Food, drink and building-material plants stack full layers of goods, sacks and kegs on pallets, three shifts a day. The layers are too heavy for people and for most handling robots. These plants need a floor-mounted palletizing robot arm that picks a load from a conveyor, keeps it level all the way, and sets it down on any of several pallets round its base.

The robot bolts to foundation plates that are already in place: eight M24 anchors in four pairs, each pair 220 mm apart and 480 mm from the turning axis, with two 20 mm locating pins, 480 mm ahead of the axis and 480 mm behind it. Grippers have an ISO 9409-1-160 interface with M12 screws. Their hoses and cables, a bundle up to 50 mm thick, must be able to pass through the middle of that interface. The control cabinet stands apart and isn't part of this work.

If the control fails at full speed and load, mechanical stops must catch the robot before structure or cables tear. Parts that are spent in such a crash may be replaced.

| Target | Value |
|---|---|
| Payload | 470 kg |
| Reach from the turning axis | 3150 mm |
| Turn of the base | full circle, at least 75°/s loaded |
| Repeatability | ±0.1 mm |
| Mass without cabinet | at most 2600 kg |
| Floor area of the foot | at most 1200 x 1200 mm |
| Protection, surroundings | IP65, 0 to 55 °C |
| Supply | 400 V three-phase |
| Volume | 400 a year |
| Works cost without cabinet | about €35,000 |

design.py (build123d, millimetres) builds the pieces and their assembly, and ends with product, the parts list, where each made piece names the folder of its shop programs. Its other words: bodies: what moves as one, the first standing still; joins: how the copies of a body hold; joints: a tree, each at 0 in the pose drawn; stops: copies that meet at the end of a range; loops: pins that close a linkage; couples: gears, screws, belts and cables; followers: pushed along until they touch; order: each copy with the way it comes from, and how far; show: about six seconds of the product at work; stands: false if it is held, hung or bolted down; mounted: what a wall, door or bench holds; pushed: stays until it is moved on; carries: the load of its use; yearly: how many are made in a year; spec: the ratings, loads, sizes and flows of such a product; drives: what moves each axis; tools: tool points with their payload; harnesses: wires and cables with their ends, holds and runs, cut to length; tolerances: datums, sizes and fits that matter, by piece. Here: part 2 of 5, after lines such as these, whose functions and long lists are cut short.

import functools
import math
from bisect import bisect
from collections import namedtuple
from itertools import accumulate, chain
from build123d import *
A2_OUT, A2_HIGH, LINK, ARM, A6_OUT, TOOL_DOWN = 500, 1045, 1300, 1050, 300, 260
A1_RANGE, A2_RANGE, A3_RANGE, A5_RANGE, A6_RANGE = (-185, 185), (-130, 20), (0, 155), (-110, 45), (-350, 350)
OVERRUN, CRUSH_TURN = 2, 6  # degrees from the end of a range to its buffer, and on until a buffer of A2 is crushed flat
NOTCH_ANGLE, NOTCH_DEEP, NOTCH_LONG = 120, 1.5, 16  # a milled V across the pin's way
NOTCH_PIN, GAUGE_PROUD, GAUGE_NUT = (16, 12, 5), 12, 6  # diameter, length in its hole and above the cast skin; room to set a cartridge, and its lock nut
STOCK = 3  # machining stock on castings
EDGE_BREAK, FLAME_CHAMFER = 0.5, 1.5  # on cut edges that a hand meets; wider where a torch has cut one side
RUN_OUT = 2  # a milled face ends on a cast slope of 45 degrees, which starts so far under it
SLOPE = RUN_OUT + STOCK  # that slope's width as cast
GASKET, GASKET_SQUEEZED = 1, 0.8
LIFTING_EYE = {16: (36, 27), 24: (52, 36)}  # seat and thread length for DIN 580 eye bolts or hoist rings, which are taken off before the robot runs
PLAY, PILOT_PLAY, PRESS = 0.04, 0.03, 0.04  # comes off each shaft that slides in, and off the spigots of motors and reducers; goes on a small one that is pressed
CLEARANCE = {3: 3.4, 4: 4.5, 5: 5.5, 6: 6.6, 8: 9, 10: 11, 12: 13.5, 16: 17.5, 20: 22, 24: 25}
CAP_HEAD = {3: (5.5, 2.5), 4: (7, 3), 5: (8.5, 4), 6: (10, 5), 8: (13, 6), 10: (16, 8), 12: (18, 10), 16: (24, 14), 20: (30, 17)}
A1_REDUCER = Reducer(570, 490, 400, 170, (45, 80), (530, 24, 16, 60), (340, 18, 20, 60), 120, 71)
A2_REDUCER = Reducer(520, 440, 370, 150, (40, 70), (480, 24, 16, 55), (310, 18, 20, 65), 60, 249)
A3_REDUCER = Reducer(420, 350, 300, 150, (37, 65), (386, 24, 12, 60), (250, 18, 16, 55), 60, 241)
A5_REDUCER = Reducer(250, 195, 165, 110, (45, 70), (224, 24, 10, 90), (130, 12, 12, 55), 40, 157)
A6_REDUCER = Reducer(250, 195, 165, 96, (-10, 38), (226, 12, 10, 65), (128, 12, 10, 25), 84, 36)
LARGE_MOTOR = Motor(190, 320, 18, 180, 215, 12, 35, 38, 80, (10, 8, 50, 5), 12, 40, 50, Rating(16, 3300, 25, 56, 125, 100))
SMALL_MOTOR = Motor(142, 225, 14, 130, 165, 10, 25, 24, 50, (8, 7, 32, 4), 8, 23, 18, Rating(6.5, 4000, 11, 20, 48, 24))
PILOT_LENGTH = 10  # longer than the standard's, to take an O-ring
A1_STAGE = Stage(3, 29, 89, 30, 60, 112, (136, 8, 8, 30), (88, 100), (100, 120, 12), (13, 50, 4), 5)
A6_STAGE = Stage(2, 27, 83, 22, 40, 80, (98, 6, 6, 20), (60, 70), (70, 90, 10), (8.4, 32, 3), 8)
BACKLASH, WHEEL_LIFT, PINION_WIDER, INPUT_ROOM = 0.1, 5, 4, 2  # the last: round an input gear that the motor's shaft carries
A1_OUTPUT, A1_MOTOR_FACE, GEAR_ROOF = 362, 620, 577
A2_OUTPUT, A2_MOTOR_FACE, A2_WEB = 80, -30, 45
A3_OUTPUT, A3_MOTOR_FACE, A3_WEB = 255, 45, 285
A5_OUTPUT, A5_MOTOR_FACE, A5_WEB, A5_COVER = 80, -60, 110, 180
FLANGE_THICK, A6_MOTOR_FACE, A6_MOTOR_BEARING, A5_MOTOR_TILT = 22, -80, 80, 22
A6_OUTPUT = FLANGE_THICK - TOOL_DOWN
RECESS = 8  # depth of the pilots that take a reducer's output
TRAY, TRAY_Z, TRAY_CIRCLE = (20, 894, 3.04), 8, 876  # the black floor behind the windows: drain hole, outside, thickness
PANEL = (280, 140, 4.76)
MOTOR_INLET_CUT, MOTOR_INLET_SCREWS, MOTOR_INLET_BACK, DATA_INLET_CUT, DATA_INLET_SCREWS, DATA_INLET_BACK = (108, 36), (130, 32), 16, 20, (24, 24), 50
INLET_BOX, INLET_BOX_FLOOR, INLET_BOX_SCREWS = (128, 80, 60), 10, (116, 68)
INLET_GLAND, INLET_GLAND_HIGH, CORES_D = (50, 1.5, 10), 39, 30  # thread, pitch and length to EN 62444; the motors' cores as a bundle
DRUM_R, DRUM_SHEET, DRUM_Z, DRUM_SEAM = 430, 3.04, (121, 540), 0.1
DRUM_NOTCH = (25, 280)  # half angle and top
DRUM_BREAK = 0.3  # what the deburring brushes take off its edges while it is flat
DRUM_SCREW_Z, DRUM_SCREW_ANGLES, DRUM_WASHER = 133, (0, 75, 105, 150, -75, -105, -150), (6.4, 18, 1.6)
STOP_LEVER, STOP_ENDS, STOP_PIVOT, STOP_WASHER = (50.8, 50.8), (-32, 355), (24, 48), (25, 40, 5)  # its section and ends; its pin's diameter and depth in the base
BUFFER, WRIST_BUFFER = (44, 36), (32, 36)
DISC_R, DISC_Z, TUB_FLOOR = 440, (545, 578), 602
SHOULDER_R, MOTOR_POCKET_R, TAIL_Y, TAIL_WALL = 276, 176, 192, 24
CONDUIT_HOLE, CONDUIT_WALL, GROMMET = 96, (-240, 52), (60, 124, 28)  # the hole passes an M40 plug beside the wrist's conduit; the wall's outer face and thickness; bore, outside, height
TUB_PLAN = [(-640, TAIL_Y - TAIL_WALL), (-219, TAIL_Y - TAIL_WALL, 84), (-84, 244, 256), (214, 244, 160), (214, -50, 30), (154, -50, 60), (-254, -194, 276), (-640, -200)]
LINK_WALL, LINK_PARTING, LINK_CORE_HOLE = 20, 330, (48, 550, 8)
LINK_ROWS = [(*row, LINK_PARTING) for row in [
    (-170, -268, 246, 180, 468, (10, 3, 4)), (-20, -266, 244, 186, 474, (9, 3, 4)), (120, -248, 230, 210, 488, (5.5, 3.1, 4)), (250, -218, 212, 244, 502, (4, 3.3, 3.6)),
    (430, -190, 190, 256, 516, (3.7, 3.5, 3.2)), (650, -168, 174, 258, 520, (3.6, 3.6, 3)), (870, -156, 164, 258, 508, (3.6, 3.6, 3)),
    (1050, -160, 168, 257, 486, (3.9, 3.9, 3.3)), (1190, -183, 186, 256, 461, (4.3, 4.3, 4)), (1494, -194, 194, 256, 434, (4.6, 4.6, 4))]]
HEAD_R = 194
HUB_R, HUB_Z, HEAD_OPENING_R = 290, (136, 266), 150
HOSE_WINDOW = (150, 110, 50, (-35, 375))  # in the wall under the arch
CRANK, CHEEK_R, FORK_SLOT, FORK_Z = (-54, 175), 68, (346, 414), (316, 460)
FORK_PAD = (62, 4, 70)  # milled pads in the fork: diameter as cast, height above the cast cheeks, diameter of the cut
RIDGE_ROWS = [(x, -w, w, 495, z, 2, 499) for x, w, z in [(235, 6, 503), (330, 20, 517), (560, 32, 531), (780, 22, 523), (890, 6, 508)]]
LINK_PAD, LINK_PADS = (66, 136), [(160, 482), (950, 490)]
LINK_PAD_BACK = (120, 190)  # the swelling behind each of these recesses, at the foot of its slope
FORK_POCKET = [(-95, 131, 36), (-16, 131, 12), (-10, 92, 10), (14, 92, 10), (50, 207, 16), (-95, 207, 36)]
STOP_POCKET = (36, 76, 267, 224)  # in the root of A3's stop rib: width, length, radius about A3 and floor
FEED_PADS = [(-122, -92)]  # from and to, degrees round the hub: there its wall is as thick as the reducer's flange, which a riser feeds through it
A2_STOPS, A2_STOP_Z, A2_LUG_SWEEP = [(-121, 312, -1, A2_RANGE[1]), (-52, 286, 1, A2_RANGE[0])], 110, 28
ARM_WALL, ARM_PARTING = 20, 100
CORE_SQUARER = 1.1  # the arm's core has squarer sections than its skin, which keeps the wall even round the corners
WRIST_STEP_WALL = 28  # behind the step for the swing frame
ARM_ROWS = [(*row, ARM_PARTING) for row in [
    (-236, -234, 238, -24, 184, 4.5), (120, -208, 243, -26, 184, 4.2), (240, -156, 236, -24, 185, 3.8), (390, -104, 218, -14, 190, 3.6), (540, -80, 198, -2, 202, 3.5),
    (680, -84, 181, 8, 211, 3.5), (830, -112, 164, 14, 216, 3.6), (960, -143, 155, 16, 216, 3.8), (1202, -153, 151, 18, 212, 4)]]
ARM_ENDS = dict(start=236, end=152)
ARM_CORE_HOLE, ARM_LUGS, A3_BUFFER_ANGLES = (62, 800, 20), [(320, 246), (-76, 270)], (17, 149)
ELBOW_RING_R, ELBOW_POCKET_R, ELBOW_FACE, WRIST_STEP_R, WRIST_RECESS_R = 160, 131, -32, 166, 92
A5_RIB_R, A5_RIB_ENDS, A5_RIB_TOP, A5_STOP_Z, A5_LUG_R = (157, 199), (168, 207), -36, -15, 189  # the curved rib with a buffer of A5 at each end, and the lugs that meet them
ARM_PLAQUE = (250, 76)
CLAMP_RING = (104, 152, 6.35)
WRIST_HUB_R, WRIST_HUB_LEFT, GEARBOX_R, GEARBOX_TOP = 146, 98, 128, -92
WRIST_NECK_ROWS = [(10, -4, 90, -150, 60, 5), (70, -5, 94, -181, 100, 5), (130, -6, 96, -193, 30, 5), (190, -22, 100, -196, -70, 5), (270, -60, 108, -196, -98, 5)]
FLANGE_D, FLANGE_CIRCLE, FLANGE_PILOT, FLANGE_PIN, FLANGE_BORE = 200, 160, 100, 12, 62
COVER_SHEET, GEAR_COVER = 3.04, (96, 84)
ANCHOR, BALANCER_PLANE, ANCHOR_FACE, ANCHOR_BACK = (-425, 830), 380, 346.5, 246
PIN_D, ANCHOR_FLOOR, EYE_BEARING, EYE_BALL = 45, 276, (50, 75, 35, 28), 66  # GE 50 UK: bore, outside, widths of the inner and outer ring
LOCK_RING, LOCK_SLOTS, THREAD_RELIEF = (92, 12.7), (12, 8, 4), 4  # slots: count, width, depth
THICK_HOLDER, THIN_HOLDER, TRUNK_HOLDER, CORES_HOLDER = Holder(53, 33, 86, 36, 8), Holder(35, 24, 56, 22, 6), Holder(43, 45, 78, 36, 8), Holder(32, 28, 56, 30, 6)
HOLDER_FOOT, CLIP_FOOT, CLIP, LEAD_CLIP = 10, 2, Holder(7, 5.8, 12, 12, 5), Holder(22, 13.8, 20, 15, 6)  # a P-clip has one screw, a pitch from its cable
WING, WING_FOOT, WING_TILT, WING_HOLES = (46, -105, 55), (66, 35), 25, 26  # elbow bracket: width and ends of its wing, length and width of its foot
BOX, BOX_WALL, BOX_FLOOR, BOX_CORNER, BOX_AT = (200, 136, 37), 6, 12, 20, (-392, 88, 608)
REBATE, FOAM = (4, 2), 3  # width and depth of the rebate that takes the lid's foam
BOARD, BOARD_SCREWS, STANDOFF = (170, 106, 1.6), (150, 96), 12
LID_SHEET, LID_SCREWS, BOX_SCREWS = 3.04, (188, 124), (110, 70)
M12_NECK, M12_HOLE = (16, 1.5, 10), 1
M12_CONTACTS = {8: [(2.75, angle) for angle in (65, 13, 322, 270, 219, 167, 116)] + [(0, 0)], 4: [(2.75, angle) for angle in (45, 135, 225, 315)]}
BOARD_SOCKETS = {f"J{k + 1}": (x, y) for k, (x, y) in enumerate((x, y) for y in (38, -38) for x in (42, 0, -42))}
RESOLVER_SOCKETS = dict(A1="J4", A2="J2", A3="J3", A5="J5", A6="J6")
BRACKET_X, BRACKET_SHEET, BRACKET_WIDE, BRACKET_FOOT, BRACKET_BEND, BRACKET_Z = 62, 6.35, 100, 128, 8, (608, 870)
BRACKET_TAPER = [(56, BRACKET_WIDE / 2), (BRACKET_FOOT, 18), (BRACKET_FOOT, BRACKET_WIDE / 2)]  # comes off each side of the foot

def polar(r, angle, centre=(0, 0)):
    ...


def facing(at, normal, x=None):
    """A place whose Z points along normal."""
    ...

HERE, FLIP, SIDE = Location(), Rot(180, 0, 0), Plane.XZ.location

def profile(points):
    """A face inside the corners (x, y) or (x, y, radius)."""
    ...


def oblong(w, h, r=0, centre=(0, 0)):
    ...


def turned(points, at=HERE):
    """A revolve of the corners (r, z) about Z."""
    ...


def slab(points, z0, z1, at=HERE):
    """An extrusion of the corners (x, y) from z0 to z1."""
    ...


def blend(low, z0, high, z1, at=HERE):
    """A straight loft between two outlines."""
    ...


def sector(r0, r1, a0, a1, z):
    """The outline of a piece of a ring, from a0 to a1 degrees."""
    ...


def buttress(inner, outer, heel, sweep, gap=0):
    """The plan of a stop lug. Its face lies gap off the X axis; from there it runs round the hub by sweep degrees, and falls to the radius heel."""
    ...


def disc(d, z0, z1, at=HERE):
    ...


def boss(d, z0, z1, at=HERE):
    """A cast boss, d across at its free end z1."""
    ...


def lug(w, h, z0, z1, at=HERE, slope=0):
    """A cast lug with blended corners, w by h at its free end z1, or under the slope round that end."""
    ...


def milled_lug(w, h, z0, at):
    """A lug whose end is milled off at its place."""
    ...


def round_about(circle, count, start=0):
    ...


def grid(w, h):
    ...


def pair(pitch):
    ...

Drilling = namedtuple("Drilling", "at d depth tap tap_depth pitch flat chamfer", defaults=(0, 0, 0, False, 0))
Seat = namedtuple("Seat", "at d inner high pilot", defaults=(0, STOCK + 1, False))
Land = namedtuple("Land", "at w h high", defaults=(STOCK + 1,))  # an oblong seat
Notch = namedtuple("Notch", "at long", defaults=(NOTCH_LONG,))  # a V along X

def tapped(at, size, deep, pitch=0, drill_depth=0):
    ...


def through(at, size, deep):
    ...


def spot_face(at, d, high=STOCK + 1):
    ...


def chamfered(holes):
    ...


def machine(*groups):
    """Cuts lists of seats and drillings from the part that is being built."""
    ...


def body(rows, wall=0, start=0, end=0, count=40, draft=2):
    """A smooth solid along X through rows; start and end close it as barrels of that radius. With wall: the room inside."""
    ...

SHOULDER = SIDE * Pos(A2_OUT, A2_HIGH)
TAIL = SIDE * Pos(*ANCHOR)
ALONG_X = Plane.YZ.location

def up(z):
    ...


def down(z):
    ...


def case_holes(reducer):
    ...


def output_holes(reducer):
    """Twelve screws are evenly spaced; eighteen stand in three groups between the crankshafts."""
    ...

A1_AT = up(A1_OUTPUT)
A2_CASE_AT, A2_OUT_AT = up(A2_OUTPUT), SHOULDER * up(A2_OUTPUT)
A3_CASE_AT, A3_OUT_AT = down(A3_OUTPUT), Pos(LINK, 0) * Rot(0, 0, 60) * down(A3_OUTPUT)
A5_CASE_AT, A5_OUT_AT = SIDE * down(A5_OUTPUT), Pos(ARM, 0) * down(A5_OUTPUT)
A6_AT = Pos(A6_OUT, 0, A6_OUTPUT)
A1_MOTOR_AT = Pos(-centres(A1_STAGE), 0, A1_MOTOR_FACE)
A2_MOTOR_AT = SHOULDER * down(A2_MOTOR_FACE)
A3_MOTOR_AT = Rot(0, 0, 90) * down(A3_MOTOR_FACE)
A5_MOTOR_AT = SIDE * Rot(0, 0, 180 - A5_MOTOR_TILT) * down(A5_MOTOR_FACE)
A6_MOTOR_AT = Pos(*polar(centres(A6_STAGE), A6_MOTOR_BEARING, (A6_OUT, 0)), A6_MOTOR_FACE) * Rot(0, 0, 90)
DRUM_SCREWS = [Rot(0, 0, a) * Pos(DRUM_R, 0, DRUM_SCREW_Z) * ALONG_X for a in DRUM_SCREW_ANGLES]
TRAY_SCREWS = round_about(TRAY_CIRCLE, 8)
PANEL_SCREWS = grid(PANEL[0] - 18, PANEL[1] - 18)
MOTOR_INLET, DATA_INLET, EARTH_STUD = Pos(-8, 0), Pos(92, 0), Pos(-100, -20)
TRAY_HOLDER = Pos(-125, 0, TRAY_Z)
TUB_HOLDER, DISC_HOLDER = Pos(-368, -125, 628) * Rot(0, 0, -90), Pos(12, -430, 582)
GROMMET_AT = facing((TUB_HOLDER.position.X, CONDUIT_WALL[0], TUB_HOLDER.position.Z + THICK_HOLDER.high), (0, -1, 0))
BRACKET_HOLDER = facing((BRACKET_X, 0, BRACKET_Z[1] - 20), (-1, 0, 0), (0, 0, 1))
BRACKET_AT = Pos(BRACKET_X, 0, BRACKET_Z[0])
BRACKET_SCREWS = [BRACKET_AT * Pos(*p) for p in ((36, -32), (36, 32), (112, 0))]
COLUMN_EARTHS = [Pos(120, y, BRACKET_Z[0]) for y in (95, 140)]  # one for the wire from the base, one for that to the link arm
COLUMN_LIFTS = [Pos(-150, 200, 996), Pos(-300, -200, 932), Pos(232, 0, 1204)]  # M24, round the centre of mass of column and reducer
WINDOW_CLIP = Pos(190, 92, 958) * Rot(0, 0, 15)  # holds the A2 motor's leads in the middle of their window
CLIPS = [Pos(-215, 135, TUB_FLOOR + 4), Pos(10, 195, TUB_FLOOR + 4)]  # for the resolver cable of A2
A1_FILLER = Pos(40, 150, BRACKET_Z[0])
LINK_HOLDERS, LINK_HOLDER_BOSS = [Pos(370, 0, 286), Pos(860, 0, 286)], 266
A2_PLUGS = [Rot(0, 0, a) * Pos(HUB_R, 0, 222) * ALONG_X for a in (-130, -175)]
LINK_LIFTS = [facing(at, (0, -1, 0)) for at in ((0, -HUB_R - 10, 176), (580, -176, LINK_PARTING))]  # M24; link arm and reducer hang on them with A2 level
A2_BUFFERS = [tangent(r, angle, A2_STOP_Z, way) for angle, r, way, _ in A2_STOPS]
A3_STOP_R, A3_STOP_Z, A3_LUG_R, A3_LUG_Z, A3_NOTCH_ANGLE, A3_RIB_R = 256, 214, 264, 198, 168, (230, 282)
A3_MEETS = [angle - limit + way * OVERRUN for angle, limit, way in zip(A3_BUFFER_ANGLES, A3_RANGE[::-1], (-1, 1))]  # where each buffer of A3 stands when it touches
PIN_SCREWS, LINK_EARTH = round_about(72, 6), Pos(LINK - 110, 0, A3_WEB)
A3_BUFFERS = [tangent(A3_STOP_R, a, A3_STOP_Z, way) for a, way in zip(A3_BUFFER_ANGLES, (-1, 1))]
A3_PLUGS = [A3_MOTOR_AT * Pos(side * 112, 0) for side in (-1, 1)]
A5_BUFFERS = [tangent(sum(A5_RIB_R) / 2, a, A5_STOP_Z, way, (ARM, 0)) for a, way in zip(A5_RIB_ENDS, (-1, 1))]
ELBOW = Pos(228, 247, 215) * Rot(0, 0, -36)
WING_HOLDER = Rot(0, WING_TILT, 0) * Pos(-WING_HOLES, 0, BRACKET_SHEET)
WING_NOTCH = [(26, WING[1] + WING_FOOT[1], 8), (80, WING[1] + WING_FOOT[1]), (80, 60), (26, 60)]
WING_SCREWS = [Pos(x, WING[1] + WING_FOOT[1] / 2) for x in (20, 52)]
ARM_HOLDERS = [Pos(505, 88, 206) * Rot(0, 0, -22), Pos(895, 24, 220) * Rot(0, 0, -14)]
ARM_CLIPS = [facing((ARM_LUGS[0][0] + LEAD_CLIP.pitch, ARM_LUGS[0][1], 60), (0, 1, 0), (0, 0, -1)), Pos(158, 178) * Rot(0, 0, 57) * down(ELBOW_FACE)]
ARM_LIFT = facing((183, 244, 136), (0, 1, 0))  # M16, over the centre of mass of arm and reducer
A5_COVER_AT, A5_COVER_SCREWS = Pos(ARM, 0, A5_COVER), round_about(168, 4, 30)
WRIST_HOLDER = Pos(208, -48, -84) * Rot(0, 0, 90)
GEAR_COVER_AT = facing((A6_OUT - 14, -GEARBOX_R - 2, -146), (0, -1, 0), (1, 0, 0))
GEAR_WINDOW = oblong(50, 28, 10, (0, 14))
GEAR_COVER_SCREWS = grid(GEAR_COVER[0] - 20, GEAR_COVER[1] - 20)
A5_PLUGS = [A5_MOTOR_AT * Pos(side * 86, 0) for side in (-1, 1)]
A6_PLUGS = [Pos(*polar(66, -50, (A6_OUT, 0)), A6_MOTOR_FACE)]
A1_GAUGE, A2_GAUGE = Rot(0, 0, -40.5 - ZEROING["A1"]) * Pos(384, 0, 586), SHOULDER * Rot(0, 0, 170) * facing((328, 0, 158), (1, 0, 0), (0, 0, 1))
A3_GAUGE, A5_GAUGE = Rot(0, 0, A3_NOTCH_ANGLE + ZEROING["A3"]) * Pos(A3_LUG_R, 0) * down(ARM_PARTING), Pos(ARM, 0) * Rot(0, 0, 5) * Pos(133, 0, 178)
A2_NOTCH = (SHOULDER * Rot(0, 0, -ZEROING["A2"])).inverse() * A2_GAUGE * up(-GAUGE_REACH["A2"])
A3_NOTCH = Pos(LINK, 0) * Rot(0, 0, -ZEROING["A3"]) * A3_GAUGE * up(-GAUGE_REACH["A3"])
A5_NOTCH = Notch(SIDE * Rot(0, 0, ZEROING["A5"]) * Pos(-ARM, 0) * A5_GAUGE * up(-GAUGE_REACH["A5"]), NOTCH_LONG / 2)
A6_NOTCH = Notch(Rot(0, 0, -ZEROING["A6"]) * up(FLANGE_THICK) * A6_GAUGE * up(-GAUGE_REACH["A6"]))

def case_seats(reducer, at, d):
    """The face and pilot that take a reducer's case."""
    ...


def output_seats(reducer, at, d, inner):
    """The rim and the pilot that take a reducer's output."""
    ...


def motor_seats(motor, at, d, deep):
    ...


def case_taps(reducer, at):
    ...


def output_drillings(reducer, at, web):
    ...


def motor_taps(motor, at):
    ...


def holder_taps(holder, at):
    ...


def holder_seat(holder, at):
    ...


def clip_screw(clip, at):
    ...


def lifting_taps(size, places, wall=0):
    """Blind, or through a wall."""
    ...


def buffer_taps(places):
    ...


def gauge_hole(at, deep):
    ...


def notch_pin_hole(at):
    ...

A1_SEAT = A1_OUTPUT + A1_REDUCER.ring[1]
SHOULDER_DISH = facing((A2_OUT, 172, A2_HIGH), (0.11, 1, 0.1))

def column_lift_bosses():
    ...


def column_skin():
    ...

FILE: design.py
@functools.cache
def column_rooms():
    a1, motor, face, web = A1_REDUCER.body / 2, LARGE_MOTOR.pilot / 2 - STOCK, A2_MOTOR_FACE - STOCK, A2_WEB - STOCK
    with BuildPart() as tub:  # open at top and rear; its floor carries the A1 motor and the resolver box
        add(slab(TUB_PLAN, TUB_FLOOR, 1320))
        add(slab(oblong(76, 110, 30, (104, 985)), 190, 300, ALONG_X))  # cable window to the A2 motor, and the ledge in front of it
        add(slab([(-14, 0, 2), (-14, -24, 8), (34, -64), (34, 0, 6)], -32, 14, WINDOW_CLIP * SIDE), mode=Mode.SUBTRACT)
        add([*column_lift_bosses(), disc(CONDUIT_HOLE + 16, -CONDUIT_WALL[1], -20, GROMMET_AT)], mode=Mode.SUBTRACT)
        add([lug(196, 196, -24, STOCK, A1_MOTOR_AT), boss(116, 595, A1_MOTOR_FACE + STOCK), lug(40, 110, -32, STOCK, TUB_HOLDER), boss(34, -12, 0, A1_FILLER),
             *[boss(28, -12, STOCK, p) for p in BRACKET_SCREWS + COLUMN_EARTHS], *[boss(26, -12, STOCK, Pos(BOX_AT) * p) for p in grid(*BOX_SCREWS)], *[lug(22, 32, -10, 0, p * Pos(0, 6)) for p in CLIPS]], mode=Mode.SUBTRACT)
        # a gusset and a fillet tie the counterbalance's wall to the floor
        add(slab([(-210, 590), (0, 590), (0, TUB_FLOOR), (-110, 660, 120), (-196, 790), (-210, 790)], -486, -456, ALONG_X), mode=Mode.SUBTRACT)
        add(slab([(-215, 590), (-165, 590), (-165, TUB_FLOOR - 1), (-193, TUB_FLOOR + 1, 16), (-200, 640), (-215, 640)], -460, -270, ALONG_X), mode=Mode.SUBTRACT)
    with BuildPart() as rooms:
        add(tub.part)
        add(turned([(0, 400), (a1 - STOCK, 400), (a1 - STOCK, A1_SEAT + 16), (a1 + 3, A1_SEAT + 17), (a1 + 3, GEAR_ROOF, 25), (47, GEAR_ROOF), (47, 640), (0, 640)]))
        add(turned([(0, -70), (56, -70), (56, -22), (motor, -13), (motor, 20), (0, 20)], A1_MOTOR_AT))
        # the A2 motor stands on a hollow pedestal, and the reducer's screws lie in the trench round it
        add(turned([(0, 120), (45, 120), (45, web), (102, web, 10), (102, A2_MOTOR_FACE + 32, 6), (motor, A2_MOTOR_FACE + 32), (motor, -70), (MOTOR_POCKET_R, -70), (MOTOR_POCKET_R, -300), (0, -300)], SHOULDER))
        add(turned([(0, face), (128, face), (131, web, 5), (180, web, 20), (248, 16, 20), (246, -80), (228, -260), (0, -260)], SHOULDER) & disc(900, -300, -18, SHOULDER_DISH))
        add(disc(CONDUIT_HOLE, -CONDUIT_WALL[1] - 4, 4, GROMMET_AT))
        add(disc(60, -TAIL_Y - 30, -150, TAIL))
        add(turned([(0, 190), (56, 190), (50, ANCHOR_BACK, 8), (0, ANCHOR_BACK)], TAIL))
        add(disc(PIN_D - 2 * STOCK, ANCHOR_FLOOR + STOCK, ANCHOR_FACE + 10, TAIL))
    return rooms.part


def column_seats():
    return [*case_seats(A1_REDUCER, A1_AT, 584), *motor_seats(LARGE_MOTOR, A1_MOTOR_AT, 280, 12), Seat(up(A1_MOTOR_FACE), 122, 80),
            Seat(up(GEAR_ROOF - 1), A1_STAGE.tube[1], 0, A1_MOTOR_FACE - GEAR_ROOF + 1, True),
            *output_seats(A2_REDUCER, A2_OUT_AT, 420, 70), *motor_seats(LARGE_MOTOR, A2_MOTOR_AT, 264, 12),
            Seat(TAIL * up(ANCHOR_FACE), 146), Seat(TAIL * up(ANCHOR_FLOOR), PIN_D, 0, ANCHOR_FACE - ANCHOR_FLOOR, True),
            holder_seat(THICK_HOLDER, TUB_HOLDER), holder_seat(THICK_HOLDER, DISC_HOLDER)]


def column_holes():
    feet = [Pos(BOX_AT) * p for p in grid(*BOX_SCREWS)]
    return [[spot_face(p, 32) for p in feet + BRACKET_SCREWS + COLUMN_EARTHS],
            case_taps(A1_REDUCER, A1_AT), *output_drillings(A2_REDUCER, A2_OUT_AT, A2_OUTPUT - A2_WEB), motor_taps(LARGE_MOTOR, A1_MOTOR_AT), motor_taps(LARGE_MOTOR, A2_MOTOR_AT),
            [tapped(p, 6, 14) for p in feet] + [tapped(p, 8, 16) for p in BRACKET_SCREWS + COLUMN_EARTHS], lifting_taps(24, COLUMN_LIFTS),
            [tapped(clip_screw(CLIP, p), CLIP.screw, 12) for p in CLIPS] + [tapped(clip_screw(LEAD_CLIP, WINDOW_CLIP), LEAD_CLIP.screw, 16)],
            [tapped(A1_FILLER, 16, 16, 1.5, 44)], chamfered([tapped(TAIL * up(ANCHOR_FLOOR), 16, 35)]),
            holder_taps(THICK_HOLDER, DISC_HOLDER) + holder_taps(THICK_HOLDER, TUB_HOLDER), [gauge_hole(A1_GAUGE, 43), gauge_hole(A2_GAUGE, 26)]]


def make_rotating_column():
    with BuildPart() as column:
        add(column_skin())
        add(column_rooms(), mode=Mode.SUBTRACT)
        machine(column_seats(), chain(*column_holes()))
    return column.part


# ---------------------------------------------------------------- link arm
HEAD, PIN, A2_SEAT = Pos(LINK, 0), Pos(*CRANK), A2_OUTPUT + A2_REDUCER.ring[1]
PRONGS = HEAD * Rot(0, 0, 186)
FORK_FACES = [PIN * up(FORK_SLOT[0]), PIN * down(FORK_SLOT[1])]


@functools.cache
def link_skin():
    x, y = CRANK
    arch = [(8, -330), (14, -200, 300), (4, -20, 200), (x + 24, y - 76, 60), (x - CHEEK_R, y - 53, CHEEK_R), (x - CHEEK_R, y + 66, CHEEK_R), (60, 252), (60, 330), (-300, 330), (-300, -330)]
    a3 = A3_REDUCER.carrier / 2 - STOCK
    with BuildPart() as skin:
        add(body(LINK_ROWS, end=HEAD_R))
        add(slab(arch, 150, 520), mode=Mode.SUBTRACT)
        add(body(RIDGE_ROWS, count=12))
        add(turned([(0, A2_SEAT - STOCK), (266, A2_SEAT - STOCK), (268, HUB_Z[0]), (HUB_R - 4, HUB_Z[0], 4), (HUB_R, HUB_Z[1], 24), (0, HUB_Z[1])], Rot(0, 0, 180)))
        face = A3_OUTPUT - RECESS - STOCK
        add(turned([(0, A3_OUTPUT - STOCK), (a3 - 1, A3_OUTPUT - STOCK), (a3, face), (180, face), (184, 330), (0, 330)], HEAD))
        # stop band on the hub, with a buffer at each end
        band = Solid.revolve(profile([(280, 142), (296, 142, 4), (297, 172, 4), (280, 172)]).moved(SIDE), A2_STOPS[1][0] - A2_STOPS[0][0] - 4, Axis.Z)
        add(band.moved(Rot(0, 0, A2_STOPS[0][0] + 2)))
        for angle, r, way, _ in A2_STOPS:
            add(slab(buttress(269, r + BUFFER[0] / 2, HUB_R - 6, -way * A2_LUG_SWEEP), A2_STOP_Z - BUFFER[0] / 2, 200, Rot(0, 0, angle)))
        # a curved rib meets the buffers of A3 with its two ends
        (r0, r1), (front, rear) = A3_RIB_R, A3_MEETS
        stop = Solid.make_loft([sector(r0 - grow, r1 + grow, rear, front + 360, z) for grow, z in ((0, A3_LUG_Z + 1), (4, 300))], ruled=True)
        ends = [slab([(-way * 20, 190), (way * (BUFFER[1] + 0.5), 190), (way * (BUFFER[1] - 2), 310), (-way * 20, 310)], 200, 320, Rot(0, 0, angle) * ALONG_X) for angle, way in zip(A3_MEETS, (-1, 1))]
        add([(stop - ends).moved(HEAD), boss(60, 300, A3_LUG_Z, HEAD * Rot(0, 0, A3_NOTCH_ANGLE) * Pos(A3_LUG_R, 0))])
        add([boss(LIFTING_EYE[24][0], -18, 0, p) for p in LINK_LIFTS])
        block = PRONGS * Pos(320, 0)  # a bar with two prongs
        add([lug(26, 76, 275, 205, block * Pos(-27, 0)), *[lug(84, 20, 275, 204, block * p) for p in pair(66)]])
        add([lug(90, 26, 275, 240, Pos(350, 0) * p) for p in pair(140)])
        add([lug(*LINK_PAD, z + 30, z, Pos(x, 0)) for x, z in LINK_PADS], mode=Mode.SUBTRACT)
    return skin.part


@functools.cache
def link_rooms():
    a2 = A2_REDUCER.body / 2
    with BuildPart() as rooms:
        add(body(LINK_ROWS[:-1], LINK_WALL, count=24))
        add(body(RIDGE_ROWS, count=12).moved(up(-LINK_WALL)))  # the wall follows the ridge
        add([lug(*LINK_PAD_BACK, -LINK_WALL, LINK_WALL, Pos(x, 0) * down(z), LINK_WALL) for x, z in LINK_PADS], mode=Mode.SUBTRACT)  # and both recesses
        wide, long, radius, floor = STOP_POCKET
        add(lug(wide, long, 300, floor, PRONGS * Pos(radius, 0)))
        add(slab(oblong(700, 700), 150, HUB_Z[1] + 4), mode=Mode.SUBTRACT)
        add(slab([(-220, -290), (36, -290), (30, 70, 200), (62, 175, 80), (120, 290), (-220, 290)], 150, 520), mode=Mode.SUBTRACT)  # wall under the arch, and the fork
        add(slab(oblong(*HOSE_WINDOW), -40, 50, ALONG_X))
        add([lug(50, 116, 262, holder.position.Z, Pos(holder.position.X, 0)) for holder in LINK_HOLDERS], mode=Mode.SUBTRACT)
        add(boss(LIFTING_EYE[24][0], -18, -LIFTING_EYE[24][1] - 4, LINK_LIFTS[1]), mode=Mode.SUBTRACT)
        add(disc(2 * HEAD_OPENING_R + 30, 240, A3_WEB + STOCK + 4, HEAD), mode=Mode.SUBTRACT)
        feed = [Solid.extrude(Face(sector(a2 + 10, HUB_R, *ends, 180)), (0, 0, 80)) for ends in FEED_PADS]
        add(turned([(0, 120), (a2 - STOCK, 120), (a2 - STOCK, A2_SEAT + 16), (a2 + 3, A2_SEAT + 17), (a2 + 3, 194, 6), (266, 202, 12), (266, 244, 14), (0, 244)], Rot(0, 0, 180)) - feed)
        add(turned([(0, A3_WEB - 4), (96, A3_WEB - 4), (104, A3_WEB + STOCK), (HEAD_OPENING_R - 2, A3_WEB + STOCK, 6), (HEAD_OPENING_R + 3, 500), (0, 500)], HEAD))
        r, high = FORK_PAD[0] / 2, FORK_PAD[1]
        pads = [turned([(0, -high - 1), (r + high + STOCK + 1, -high - 1), (r, STOCK), (0, STOCK)], p) for p in FORK_FACES]
        add(slab([(-200, 60), (-4, 68, 20), (26, 178, 60), (84, 290), (-200, 290)], FORK_SLOT[0] - high, FORK_SLOT[1] + high) - pads)
        add(slab(FORK_POCKET, 236, 296))  # pocket under the fork
        add(disc(LINK_CORE_HOLE[0], 230, 300, Pos(*LINK_CORE_HOLE[1:])))
    return rooms.part


def link_seats():
    return [*case_seats(A2_REDUCER, A2_CASE_AT, 528), *output_seats(A3_REDUCER, A3_OUT_AT, 370, 0),
            *[Seat(p, FORK_PAD[2]) for p in FORK_FACES], Seat(PIN * up(FORK_Z[1]), 100, 0, 16), Seat(PIN * up(FORK_Z[0] - 3), PIN_D, 0, FORK_Z[1] - FORK_Z[0] + 3, True)]


def link_holes():
    bosses = [Pos(holder.position.X, 0) * p * down(LINK_HOLDER_BOSS) for holder in LINK_HOLDERS for p in pair(THICK_HOLDER.pitch)]
    return [[spot_face(p, 15, 14) for p in bosses], [through(p, 8, 21) for p in bosses] + [tapped(p, 16, 16, 1.5, 30) for p in A2_PLUGS],
            case_taps(A2_REDUCER, A2_CASE_AT), *output_drillings(A3_REDUCER, A3_OUT_AT, A3_WEB - A3_OUTPUT),
            [tapped(PIN * up(FORK_Z[1]) * p, 8, 18) for p in PIN_SCREWS], buffer_taps(A2_BUFFERS),
            lifting_taps(24, LINK_LIFTS[:1]) + lifting_taps(24, LINK_LIFTS[1:], LIFTING_EYE[24][1] + 4),
            [spot_face(LINK_EARTH * Pos(-12, 0), 44)], [tapped(LINK_EARTH, 8, 16)], [notch_pin_hole(A2_NOTCH), notch_pin_hole(A3_NOTCH)]]


def make_link_arm():
    with BuildPart() as link:
        add(link_skin())
        add(link_rooms(), mode=Mode.SUBTRACT)
        machine(link_seats(), chain(*link_holes()))
    return link.part


# ---------------------------------------------------------------- arm
TIP, A3_SEAT = Pos(ARM, 0), A3_OUTPUT - A3_REDUCER.ring[1]
WING_PAD = ELBOW * Pos(WING_FOOT[0] / 2 + 3, WING[1] + WING_FOOT[1] / 2)


@functools.cache
def arm_skin():
    a5, face = A5_REDUCER.carrier / 2 - STOCK, A5_OUTPUT - RECESS - STOCK
    with BuildPart() as skin:
        add(body(ARM_ROWS, **ARM_ENDS))
        add(turned([(0, ELBOW_FACE), (ELBOW_RING_R, ELBOW_FACE, 5), (ELBOW_RING_R + 22, 10), (212, 60), (214, ARM_PARTING), (211, A3_SEAT - RUN_OUT), (211 - SLOPE, A3_SEAT + STOCK), (0, A3_SEAT + STOCK)]))
        # step that makes room for the swing frame
        add(turned([(0, -20), (WRIST_STEP_R + 8, -20), (WRIST_STEP_R, face, 8), (a5, face), (a5 - 1, A5_OUTPUT - STOCK), (0, A5_OUTPUT - STOCK)], TIP), mode=Mode.SUBTRACT)
        (r0, r1), (a0, a1) = A5_RIB_R, A5_RIB_ENDS
        add(Solid.make_loft([sector(r0, r1, a0 - 1, a1 + 1, A5_RIB_TOP), sector(r0 - 3, r1 + 3, a0 - 2, a1 + 2, face + 4)], ruled=True).moved(TIP))
        # The buffers of A3 stand on buttresses that run back along the hub. The front one passes under the elbow bracket.
        (front, rear), outer, top = (Rot(0, 0, angle) for angle in A3_BUFFER_ANGLES), A3_STOP_R + BUFFER[0] / 2 + 6, A3_STOP_Z + BUFFER[0] / 2 + 2
        for at, sweep, heel, side in ((front, 34, 250, [(-1, 165), (-1, top), (34, top, 10), (50, 208), (190, 208), (190, 165)]),
                                      (rear, -44, 228, [(1, ARM_PARTING + 4), (1, top), (-60, top, 80), (-200, 196), (-200, ARM_PARTING + 4)])):
            add((slab(buttress(200, outer, heel, sweep), 90, 250) & slab(side, 100, 300, ALONG_X)).moved(at) - disc(A3_REDUCER.flange + 20, A3_SEAT - 2, 260))
        add([boss(LIFTING_EYE[16][0], -26, 0, ARM_LIFT), lug(26, 50, -20, 0, ARM_CLIPS[1] * Pos(0, 8))])
        add(lug(*ARM_PLAQUE, -10, 0, facing((552, 50, -3), (0.074, 0, -1), (1, -0.1, 0.074))))
        add(boss(ARM_CORE_HOLE[0] + 30, 24, 9, Pos(*ARM_CORE_HOLE[1:])))  # rim of the core hole
        add(boss(30, 200, 222, Pos(852, -34)))
        for x, y in ARM_LUGS:  # lugs on its back
            add(slab([(x - 30, y - 70), (x + 30, y - 70), (x + 16, y, 6), (x - 16, y, 6)], 40, 80))
        add(milled_lug(*WING_FOOT, -50, WING_PAD))
        add([milled_lug(26, 76, -30, p) for p in ARM_HOLDERS])
        add(lug(50, 110, 160, 196, Pos(335, 50)))
        add(lug(76, 30, 0, 60, A3_GAUGE * FLIP * Pos(-22, 0)))
    return skin.part

@functools.cache
def arm_rooms():
    a3, motor = A3_REDUCER.body / 2, LARGE_MOTOR.pilot / 2 - STOCK
    with BuildPart() as rooms:
        add(body([(*row[:5], row[5] * CORE_SQUARER, row[6]) for row in ARM_ROWS[1:-1]], ARM_WALL, count=20))
        add([disc(432, -50, 250), disc(2 * (WRIST_STEP_R + WRIST_STEP_WALL), -50, 92, TIP), disc(230, 0, 250, TIP), boss(LIFTING_EYE[16][0], -18, -38, ARM_LIFT)], mode=Mode.SUBTRACT)
        add(turned([(0, -60), (ELBOW_POCKET_R + 3, -60), (ELBOW_POCKET_R, A3_MOTOR_FACE - STOCK), (motor, A3_MOTOR_FACE - STOCK), (motor, 78), (206, 78, 14), (204, 118, 20), (a3 + 3, 138, 8),
                    (a3 + 3, A3_SEAT - 17), (a3 - STOCK, A3_SEAT - 16), (a3 - STOCK, 230), (0, 230)]))
        pocket = profile([(190, 110), (244, 128, 10), (244, 168, 14), (214, 160, 12), (190, 126)])  # cores out the rear buttress
        add(Solid.revolve(pocket.moved(Rot(0, 0, A3_BUFFER_ANGLES[1] - 24) * SIDE), 18, Axis.Z))
        add(turned([(151, 0, 10), (196, 6, 26), (204, 48, 10), (151, 48, 8)]))  # hollow ring round the motor's pocket, and its core holes
        add([disc(30, 120, 165, Rot(0, 0, angle) * up(24) * ALONG_X) for angle in (90, 180, 270)])
        add(turned([(0, A5_WEB + STOCK), (80, A5_WEB + STOCK), (92, 96, 8), (128, 96, 10), (126, 160, 18), (79, 160), (79, A5_COVER + STOCK), (WRIST_RECESS_R, A5_COVER + STOCK),
                    (WRIST_RECESS_R + 6, 250), (0, 250)], TIP) - disc(26, -100, 0, A5_GAUGE))
        add(disc(ARM_CORE_HOLE[0], -20, 60, Pos(*ARM_CORE_HOLE[1:])))
        add(slab(oblong(90, 62, 16, (-4, 25)), 120, 240, ALONG_X))  # opening that carries the long core
    return rooms.part


def arm_seats():
    return [*case_seats(A3_REDUCER, A3_CASE_AT, 432), *motor_seats(LARGE_MOTOR, A3_MOTOR_AT, 2 * ELBOW_POCKET_R - 4, 12),
            *output_seats(A5_REDUCER, A5_OUT_AT, 250, 0), Seat(A5_COVER_AT, 2 * WRIST_RECESS_R, 140), Seat(TIP * up(A5_WEB), CLAMP_RING[1] + 3, CLAMP_RING[0] - 4),
            *[Land(p * Pos(24, 0, 10) * Rot(0, -90, 0), 20, 72, 46) for p in A5_BUFFERS],
            Land(WING_PAD, WING_FOOT[0] + 8, WING_FOOT[1] + 6), *[holder_seat(THIN_HOLDER, p) for p in ARM_HOLDERS]]


def arm_holes():
    return [[spot_face(A5_GAUGE, 30, 34), Drilling(Pos(*polar(122, -82, (ARM, 0)), 212), 30, 36, flat=True)],
            case_taps(A3_REDUCER, A3_CASE_AT), motor_taps(LARGE_MOTOR, A3_MOTOR_AT), output_drillings(A5_REDUCER, A5_OUT_AT, A5_WEB - A5_OUTPUT)[1],
            buffer_taps(A3_BUFFERS + A5_BUFFERS), lifting_taps(16, [ARM_LIFT], 38), [tapped(clip_screw(LEAD_CLIP, p), LEAD_CLIP.screw, 16) for p in ARM_CLIPS],
            [tapped(p, 16, 16, 1.5, 36) for p in A3_PLUGS], [tapped(A5_COVER_AT * p, 5, 12) for p in A5_COVER_SCREWS],
            [tapped(ELBOW * p, 8, 18) for p in WING_SCREWS], *[holder_taps(THIN_HOLDER, p) for p in ARM_HOLDERS], [gauge_hole(A3_GAUGE, 62), gauge_hole(A5_GAUGE, 110)]]


def make_arm():
    with BuildPart() as arm:
        add(arm_skin())
        add(arm_rooms(), mode=Mode.SUBTRACT)
        machine(arm_seats(), chain(*arm_holes()))
    return arm.part


# ---------------------------------------------------------------- swing frame
A5_SEAT, A6_SEAT, GEARBOX = A5_OUTPUT - A5_REDUCER.ring[1], A6_OUTPUT + A6_REDUCER.ring[1], Pos(A6_OUT, 0)


@functools.cache
def wrist_skin():
    side = SMALL_MOTOR.side + 4
    with BuildPart() as skin:
        add(turned([(0, A5_SEAT + STOCK), (WRIST_HUB_R + 2 - SLOPE, A5_SEAT + STOCK), (WRIST_HUB_R + 2, A5_SEAT - RUN_OUT), (WRIST_HUB_R - 2, -WRIST_HUB_LEFT, 10), (0, -WRIST_HUB_LEFT)],
                   SIDE * Rot(0, 0, 180)))
        add(body(WRIST_NECK_ROWS, count=14))
        add(turned([(0, A6_SEAT - STOCK), (GEARBOX_R + 1 - SLOPE, A6_SEAT - STOCK), (GEARBOX_R + 1, A6_SEAT + RUN_OUT), (GEARBOX_R - 2, GEARBOX_TOP, 18), (90, GEARBOX_TOP, 6),
                    (86, A6_MOTOR_FACE - RUN_OUT), (86 - SLOPE, A6_MOTOR_FACE + STOCK), (0, A6_MOTOR_FACE + STOCK)], GEARBOX))
        add(blend(oblong(side, side, 18), -28, oblong(84, 70, 32, (-22, 0)), -96, A6_MOTOR_AT))  # pedestal of the A6 motor
        add(slab(oblong(side, side, 18), -28, -RUN_OUT, A6_MOTOR_AT))
        add(blend(oblong(side, side, 18), -RUN_OUT, oblong(side - 2 * SLOPE, side - 2 * SLOPE, 18 - SLOPE), STOCK, A6_MOTOR_AT))
        add(milled_lug(26, 76, -50, WRIST_HOLDER))
        add(milled_lug(*(size + RUN_OUT for size in GEAR_COVER), -30, GEAR_COVER_AT))
        for angle, limit, way in zip(A5_RIB_ENDS, A5_RANGE, (-1, 1)):  # stop lugs, square to their buffers
            face = way * WRIST_BUFFER[1]
            outline = [(135, face), (A5_LUG_R, face, 2), (A5_LUG_R, face + way * 40, 8), (85, face + way * 76)]
            add(slab(outline, A5_RIB_TOP, 2 * A5_STOP_Z - A5_RIB_TOP, SIDE * Rot(0, 0, angle + limit + way * OVERRUN)))
    return skin.part


@functools.cache
def wrist_rooms():
    case, motor = A5_REDUCER.body / 2, SMALL_MOTOR.pilot / 2 - STOCK
    with BuildPart() as rooms:
        add(turned([(0, 40), (case - STOCK, 40), (case - STOCK, A5_SEAT - 16), (case + 2, A5_SEAT - 17), (case + 2, -34), (motor, -34), (motor, A5_MOTOR_FACE - STOCK),
                    (125, A5_MOTOR_FACE - STOCK), (130, -130), (0, -130)], SIDE * Rot(0, 0, 180)))
        add(turned([(0, -230), (case - STOCK, -230), (case - STOCK, A6_SEAT + 16), (case + 2, A6_SEAT + 17), (case + 2, -108, 8), (32, -108), (32, -50), (0, -50)], GEARBOX))
        add(turned([(0, -75), (16, -75), (35, -62, 4), (38, -26), (motor, -13), (motor, 30), (0, 30)], A6_MOTOR_AT))
        add(slab([(78, -158, 6), (158, -172, 10), (158, -62, 6)], -68, 50, SIDE))  # pocket in the neck
        add(slab(GEAR_WINDOW, -50, 20, GEAR_COVER_AT))  # window on the spur stage
    return rooms.part


def wrist_seats():
    return [*case_seats(A5_REDUCER, A5_CASE_AT, 304), *motor_seats(SMALL_MOTOR, A5_MOTOR_AT, 246, 12), *case_seats(A6_REDUCER, A6_AT, 266),
            *motor_seats(SMALL_MOTOR, A6_MOTOR_AT, 200, 12), Seat(GEARBOX * up(A6_MOTOR_FACE), 176, 50), Seat(GEARBOX * up(-109), A6_STAGE.tube[1], 0, A6_MOTOR_FACE + 109, True),
            holder_seat(THIN_HOLDER, WRIST_HOLDER), Land(GEAR_COVER_AT, GEAR_COVER[0] + 8, GEAR_COVER[1] + 8)]


def wrist_holes():
    grip = A5_SEAT - A5_MOTOR_FACE
    return [[through(A5_CASE_AT * p * down(A5_REDUCER.ring[1]), 10, grip + 1) for p in case_holes(A5_REDUCER)], case_taps(A6_REDUCER, A6_AT),
            motor_taps(SMALL_MOTOR, A5_MOTOR_AT), motor_taps(SMALL_MOTOR, A6_MOTOR_AT), holder_taps(THIN_HOLDER, WRIST_HOLDER),
            [tapped(GEAR_COVER_AT * p, 5, 11) for p in GEAR_COVER_SCREWS], [tapped(p, 10, 11, 1, 30) for p in A5_PLUGS + A6_PLUGS]]


def make_swing_frame():
    with BuildPart() as frame:
        add(wrist_skin())
        add(wrist_rooms(), mode=Mode.SUBTRACT)
        machine(wrist_seats(), chain(*wrist_holes()), [A5_NOTCH])
    return frame.part


# ================================================================ sheet pieces
def drum_half(start):
    wall = profile([(DRUM_R - DRUM_SHEET, DRUM_Z[0]), (DRUM_R, DRUM_Z[0]), (DRUM_R, DRUM_Z[1]), (DRUM_R - DRUM_SHEET, DRUM_Z[1])])
    return Solid.revolve(wall.moved(Rot(0, 0, start + DRUM_SEAM) * SIDE), 180 - 2 * DRUM_SEAM, Axis.Z)


def make_front_drum():
    with BuildPart() as drum:
        add(drum_half(-90))
        chamfer(drum.faces().filter_by(GeomType.CYLINDER).edges(), DRUM_BREAK)
        machine([through(p, 6, 4) for p, a in zip(DRUM_SCREWS, DRUM_SCREW_ANGLES) if abs(a) < 90])
    return drum.part


def make_rear_drum():
    with BuildPart() as drum:
        add(drum_half(90))
        add(slab([(0, 0), polar(500, 180 - DRUM_NOTCH[0]), polar(500, 180 + DRUM_NOTCH[0])], 100, DRUM_NOTCH[1]), mode=Mode.SUBTRACT)  # round the cable tunnel
        chamfer(drum.faces().filter_by(GeomType.CYLINDER).edges(), DRUM_BREAK)
        machine([through(p, 6, 4) for p, a in zip(DRUM_SCREWS, DRUM_SCREW_ANGLES) if abs(a) > 90])
    return drum.part


def make_cable_tray():
    with BuildPart() as tray:
        with BuildSketch():
            Circle(TRAY[1] / 2)
            Circle(TRAY[0] / 2, mode=Mode.SUBTRACT)
            with Locations(TRAY_SCREWS + [TRAY_HOLDER * p * up(-TRAY_Z) for p in pair(CORES_HOLDER.pitch)]):
                Circle(CLEARANCE[6] / 2, mode=Mode.SUBTRACT)
        extrude(amount=TRAY[2])
    return tray.part


def panel_taps():
    return [tapped(at * p * up(PANEL[2]), size, 7) for at, pitch, size in ((MOTOR_INLET, MOTOR_INLET_SCREWS, 4), (DATA_INLET, DATA_INLET_SCREWS, 3)) for p in grid(*pitch)]


def panel_blank():
    with BuildSketch() as blank:
        RectangleRounded(*PANEL[:2], 6)
        with Locations(PANEL_SCREWS):
            Circle(CLEARANCE[6] / 2, mode=Mode.SUBTRACT)
        with Locations(MOTOR_INLET):  # cut-out of a size 24B heavy-duty housing
            RectangleRounded(*MOTOR_INLET_CUT, 2, mode=Mode.SUBTRACT)
            with Locations(grid(*INLET_BOX_SCREWS)):
                Circle(CLEARANCE[4] / 2, mode=Mode.SUBTRACT)
        with Locations(DATA_INLET):  # M23 flange socket
            Circle(DATA_INLET_CUT / 2, mode=Mode.SUBTRACT)
        with Locations(EARTH_STUD):
            Circle(CLEARANCE[8] / 2, mode=Mode.SUBTRACT)
    return blank.sketch


def make_connector_panel():
    with BuildPart() as panel:
        extrude(panel_blank(), PANEL[2])
        machine(panel_taps())
    return panel.part


def make_wrist_cover():
    with BuildPart() as cover:
        with BuildSketch():
            Circle(WRIST_RECESS_R - 2)
            with Locations(A5_COVER_SCREWS):
                Circle(CLEARANCE[5] / 2, mode=Mode.SUBTRACT)
        extrude(amount=COVER_SHEET)
    return cover.part


def make_clamp_ring():
    """Spreads the pull of A5's output screws over the aluminium of the arm"""
    with BuildPart() as plate:
        with BuildSketch():
            Circle(CLAMP_RING[1] / 2)
            Circle(CLAMP_RING[0] / 2, mode=Mode.SUBTRACT)
            with Locations(output_holes(A5_REDUCER)):
                Circle(CLEARANCE[A5_REDUCER.out_screws[2]] / 2, mode=Mode.SUBTRACT)
        extrude(amount=CLAMP_RING[2])
    return plate.part


def gear_cover_outline():
    with BuildSketch() as outline:
        RectangleRounded(*GEAR_COVER, 6)
        with Locations(GEAR_COVER_SCREWS):
            Circle(CLEARANCE[5] / 2, mode=Mode.SUBTRACT)
    return outline.sketch


def make_gear_cover():
    with BuildPart() as cover:
        extrude(gear_cover_outline(), COVER_SHEET)
    return cover.part


def make_gear_cover_gasket():
    with BuildPart() as gasket:
        extrude(gear_cover_outline(), GASKET)
        add(slab(GEAR_WINDOW, -1, 2), mode=Mode.SUBTRACT)
    return gasket.part


def make_cable_bracket():
    """Stands beside the A1 axis, and holds the harness where it comes up through the reducer"""
    t, high = BRACKET_SHEET, BRACKET_Z[1] - BRACKET_Z[0]
    with BuildPart() as bracket:
        add(slab([(BRACKET_FOOT, 0), (BRACKET_FOOT, t), (t, t, BRACKET_BEND), (t, high), (0, high), (0, 0, BRACKET_BEND + t)], -BRACKET_WIDE / 2, BRACKET_WIDE / 2, SIDE))
        add([slab([(x, side * y) for x, y in BRACKET_TAPER], 0, t) for side in (1, -1)], mode=Mode.SUBTRACT)
        machine([through(BRACKET_AT.inverse() * p * up(t), 8, t + 1) for p in BRACKET_SCREWS],
                [through(BRACKET_AT.inverse() * BRACKET_HOLDER * p, 8, t + 1) for p in pair(TRUNK_HOLDER.pitch)])
    return bracket.part


def make_elbow_bracket():
    """Its foot lies on the arm, and its wing leans out to carry the conduit's holder."""
    t, (wide, y0, y1) = BRACKET_SHEET, WING
    tip = polar(wide, 180 - WING_TILT)
    with BuildPart() as bracket:
        add(slab([(WING_FOOT[0], 0), (WING_FOOT[0], t), (t * math.tan(math.radians(WING_TILT / 2)), t, BRACKET_BEND), polar(t, 90 - WING_TILT, tip), tip, (0, 0, BRACKET_BEND + t)], -y1, -y0, SIDE))
        add(slab(WING_NOTCH, -1, t + 1), mode=Mode.SUBTRACT)
        machine([through(p * up(t), 8, t + 1) for p in WING_SCREWS], [through(WING_HOLDER * p, 8, t + 1) for p in pair(THICK_HOLDER.pitch)])
    return bracket.part


# ================================================================ inlet box and resolver box
def box_pocket(grow=0, box=BOX):
    """The room inside; its round corners leave the lid's screws outside the seal."""
    return oblong(box[0] - 2 * (BOX_WALL - grow), box[1] - 2 * (BOX_WALL - grow), BOX_CORNER + grow)


def inlet_box_taps():
    return [tapped(p * up(INLET_BOX[2]), 4, 12) for p in grid(*INLET_BOX_SCREWS)]


def make_inlet_box():
    """Closes the motor inlet behind the panel. The cores gather in it, and leave through one gland."""
    with BuildPart() as box:
        Box(*INLET_BOX, align=(Align.CENTER, Align.CENTER, Align.MIN))
        add(slab(box_pocket(box=INLET_BOX), INLET_BOX_FLOOR, INLET_BOX[2]), mode=Mode.SUBTRACT)
        add(disc(INLET_GLAND[0], 0, INLET_BOX_FLOOR), mode=Mode.SUBTRACT)
        machine(inlet_box_taps())
    return box.part


def make_inlet_box_gasket():
    with BuildPart() as gasket:
        with BuildSketch():
            RectangleRounded(*INLET_BOX[:2], 2)
            add(profile(box_pocket(box=INLET_BOX)), mode=Mode.SUBTRACT)
            with Locations(grid(*INLET_BOX_SCREWS)):
                Circle(CLEARANCE[4] / 2, mode=Mode.SUBTRACT)
        extrude(amount=GASKET)
    return gasket.part


def box_holes():
    return [[through(p * up(BOX_FLOOR), 6, BOX_FLOOR + 1) for p in grid(*BOX_SCREWS)], [tapped(p * up(BOX_FLOOR), 3, 7.5) for p in grid(*BOARD_SCREWS)],
            [tapped(p * up(BOX[2]), 4, 11) for p in grid(*LID_SCREWS)]]


def make_resolver_box():
    with BuildPart() as box:
        Box(*BOX, align=(Align.CENTER, Align.CENTER, Align.MIN))
        add(slab(box_pocket(), BOX_FLOOR, BOX[2]), mode=Mode.SUBTRACT)
        add(slab(box_pocket(REBATE[0]), BOX[2] - REBATE[1], BOX[2]), mode=Mode.SUBTRACT)
        machine(*box_holes())
    return box.part


def make_resolver_box_lid():
    with BuildPart() as lid:
        with BuildSketch():
            RectangleRounded(*BOX[:2], 2)
            with Locations(grid(*LID_SCREWS)):
                Circle(CLEARANCE[4] / 2, mode=Mode.SUBTRACT)
            with Locations(*BOARD_SOCKETS.values()):
                Circle(M12_NECK[0] / 2 + 0.2, mode=Mode.SUBTRACT)
        extrude(amount=LID_SHEET)
    return lid.part


def make_lid_gasket():
    """A frame of closed-cell foam in the box's rebate."""
    with BuildPart() as gasket:
        with BuildSketch():
            add(profile(box_pocket(REBATE[0] - 0.2)))
            add(profile(box_pocket()), mode=Mode.SUBTRACT)
        extrude(amount=FOAM)
    return gasket.part


def make_resolver_board():
    with BuildPart() as board:
        with BuildSketch():
            Rectangle(*BOARD[:2])
            with Locations(grid(*BOARD_SCREWS)):
                Circle(1.6, mode=Mode.SUBTRACT)
            with Locations([polar(*contact, at) for ref, at in BOARD_SOCKETS.items() for contact in M12_CONTACTS[8 if ref in RESOLVER_SOCKETS.values() else 4]]):
                Circle(M12_HOLE / 2, mode=Mode.SUBTRACT)
        extrude(amount=BOARD[2])
    return board.part


# ================================================================ spur stages, tubes and tool flange
def gear_outline(module, teeth):
    """Involute teeth of 20 degrees, the first one on +X.

    They are finish-hobbed last, on the ground bore, in steel that comes quenched and tempered, and then only nitrided, so no quench warps them.
    Their flanks carry 450 MPa at rated torque, and the steel under the skin bears 700."""
    pitch = module * teeth / 2
    base, root, tip = pitch * math.cos(math.radians(20)), pitch - 1.25 * module, pitch + module

    def half_angle(r):
        roll = math.acos(min(base / r, 1))
        return math.degrees((math.pi * module / 2 - BACKLASH) / (2 * pitch) + math.tan(math.radians(20)) - math.radians(20) - math.tan(roll) + roll)

    radii = [root + (tip - root) * k / 6 for k in range(7)]
    edges, step = [], 360 / teeth
    for k in range(teeth):
        rising, falling = ([polar(r, k * step + side * half_angle(r)) for r in radii] for side in (-1, 1))
        edges += [Edge.make_spline([Vector(p) for p in rising]), Edge.make_three_point_arc(rising[-1], polar(tip, k * step), falling[-1]), Edge.make_spline([Vector(p) for p in falling[::-1]]),
                  Edge.make_three_point_arc(falling[0], polar(root, (k + 0.5) * step), polar(root, (k + 1) * step - half_angle(root)))]
    return Face(Wire(edges))


def tip_diameter(stage, teeth):
    return stage.module * (teeth + 2)


def keyway_top(motor):
    """DIN 6885: from the axis to the floor of the hub's keyway."""
    return motor.shaft / 2 + motor.key[1] - motor.key[3] + 0.3


def pinion_length(stage, motor):
    return motor.shaft_length - PILOT_LENGTH - 1 + stage.sunk


def pinion_bore(stage, motor):
    """The end washer is sunk, so that it and its screw run clear of the reducer."""
    long, r, room = pinion_length(stage, motor), motor.shaft / 2, stage.washer[1] / 2 + 1
    return [(room, 0), (room, stage.sunk), (r + 0.5, stage.sunk), (r, stage.sunk + 0.5), (r, long - 0.5), (r + 0.5, long)]


def make_pinion(stage, motor):
    long = pinion_length(stage, motor)
    with BuildPart() as pinion:
        extrude(gear_outline(stage.module, stage.pinion), stage.width + PINION_WIDER, dir=(0, 0, 1))
        add(disc(stage.hub, 0, long))
        add(revolved(pinion_bore(stage, motor)), mode=Mode.SUBTRACT)
        Box(keyway_top(motor), motor.key[0], long, align=(Align.MIN, Align.CENTER, Align.MIN), mode=Mode.SUBTRACT)
    return pinion.part


def make_a1_pinion():
    return make_pinion(A1_STAGE, LARGE_MOTOR)


def make_a6_pinion():
    return make_pinion(A6_STAGE, SMALL_MOTOR)


def wheel_screws(stage):
    circle, count, size, _ = stage.screws
    return [p * up(stage.width - size - 1) for p in round_about(circle, count)]


def wheel_holes(stage):
    size = stage.screws[2]
    return [[spot_face(p, CAP_HEAD[size][0] + 1, size + 1) for p in wheel_screws(stage)], [through(p, size, stage.width - size) for p in wheel_screws(stage)]]


def make_wheel(stage):
    r, w = stage.spigot / 2, stage.width
    with BuildPart() as wheel:
        extrude(gear_outline(stage.module, stage.wheel), w, dir=(0, 0, 1))
        add(turned([(0, 0), (r + 1, 0), (r, 1), (r, w), (0, w)]), mode=Mode.SUBTRACT)
        machine(*wheel_holes(stage))
    return wheel.part


def make_a1_centre_gear():
    return make_wheel(A1_STAGE)


def make_a6_centre_gear():
    return make_wheel(A6_STAGE)


def revolved(outside, inside=None):
    """A turned piece from its outer and inner profile (r, z), each with z rising."""
    return turned(outside + (inside[::-1] if inside else [(0, outside[-1][1]), (0, outside[0][1])]))


def tube_profile(stage, long, seat):
    """A centre tube: its collar lies on z = 0, and the seat below is pressed into the casting, 0.07 tight.

    The far end passes that bore freely. It is the lip seal's track, hardened and plunge-ground, with the lead-in of ISO 6194."""
    bore, free, r = stage.tube[0] / 2, (stage.tube[1] - 0.1) / 2, (stage.tube[1] + 0.07) / 2
    return ([(free - 2.75, -long), (free, 6 - long), (free, -seat - 2), (r, -seat), (r, 0), (r + 1.5, 0), (r + 1.5, 3 - EDGE_BREAK), (r + 1.5 - EDGE_BREAK, 3)],
            [(bore + 1, -long), (bore, 2 - long), (bore, 1), (bore + 2, 3)])


A1_TUBE, A6_TUBE = tube_profile(A1_STAGE, A1_MOTOR_FACE - A1_OUTPUT + 6, A1_MOTOR_FACE - GEAR_ROOF), tube_profile(A6_STAGE, A6_MOTOR_FACE - A6_OUTPUT - 1, 28)


def make_a1_centre_tube():
    with BuildPart() as tube:
        add(revolved(*A1_TUBE))
    return tube.part


def make_a6_centre_tube():
    with BuildPart() as tube:
        add(revolved(*A6_TUBE))
    return tube.part


FLANGE = ([(FLANGE_D / 2 - 1, 0), (FLANGE_D / 2, 1), (FLANGE_D / 2, FLANGE_THICK + 4), (FLANGE_D / 2 - 1, FLANGE_THICK + 5)],
          [(FLANGE_PILOT / 2 + 1, 0), (FLANGE_PILOT / 2, 1), (FLANGE_PILOT / 2, 8), (FLANGE_BORE / 2 + 1, 8), (FLANGE_BORE / 2, 9), (FLANGE_BORE / 2, FLANGE_THICK),
           (A6_REDUCER.carrier / 2, FLANGE_THICK), (A6_REDUCER.carrier / 2, FLANGE_THICK + 4), (A6_REDUCER.carrier / 2 + 1, FLANGE_THICK + 5)])
FLANGE_SCREWS = [p * down(11) for p in output_holes(A6_REDUCER)]


def flange_holes():
    pin, *screws = [p * FLIP for p in round_about(FLANGE_CIRCLE, 12)]
    return [chamfered(spot_face(p, 17.5, 11) for p in FLANGE_SCREWS), [through(p, 10, 12) for p in FLANGE_SCREWS],
            chamfered(tapped(p, 12, 15, drill_depth=18) for p in screws), chamfered([Drilling(pin, FLANGE_PIN, 14)])]


def make_tool_flange():
    with BuildPart() as flange:
        add(revolved(*FLANGE))
        machine(*flange_holes(), [A6_NOTCH])
    return flange.part


NOTCH_PIN_PROFILE = [((NOTCH_PIN[0] + PRESS) / 2 - back, z) for back, z in ((0.5, -sum(NOTCH_PIN[1:])), (0, 1.5 - sum(NOTCH_PIN[1:])), (0, -0.5), (0.5, 0))]


def make_notch_pin():
    """Is pressed in with a V-shaped punch, which holds its notch across the way of the gauge's pin"""
    with BuildPart() as pin:
        add(revolved(NOTCH_PIN_PROFILE))
        machine([Notch(HERE, NOTCH_LONG + 2)])
    return pin.part


# ================================================================ buffers, and the trailing stop of A1
STOP_HOLE, STOP_HEAD = Drilling(up(STOP_LEVER[1]), STOP_PIVOT[0] + 0.2, STOP_LEVER[1] + 2), STOP_LEVER[1] + STOP_WASHER[2] - 0.8  # the head squeezes the friction washer
PIVOT_PROFILE = [(STOP_PIVOT[0] / 2 - 0.5, -STOP_PIVOT[1]), ((STOP_PIVOT[0] + PRESS) / 2, 2 - STOP_PIVOT[1]), ((STOP_PIVOT[0] + PRESS) / 2, STOP_HEAD),
                 (STOP_WASHER[1] / 2, STOP_HEAD), (STOP_WASHER[1] / 2, STOP_HEAD + 7), (STOP_WASHER[1] / 2 - 1, STOP_HEAD + 8)]


def stud_profile(d, pitch, long):
    """A turned thread below z = 0, with a lead-in and a relief."""
    r, root = d / 2, d / 2 - 0.75 * pitch
    return [(root, -long), (r, 1 - long), (r, -THREAD_RELIEF), (root, -THREAD_RELIEF), (root, 0)]
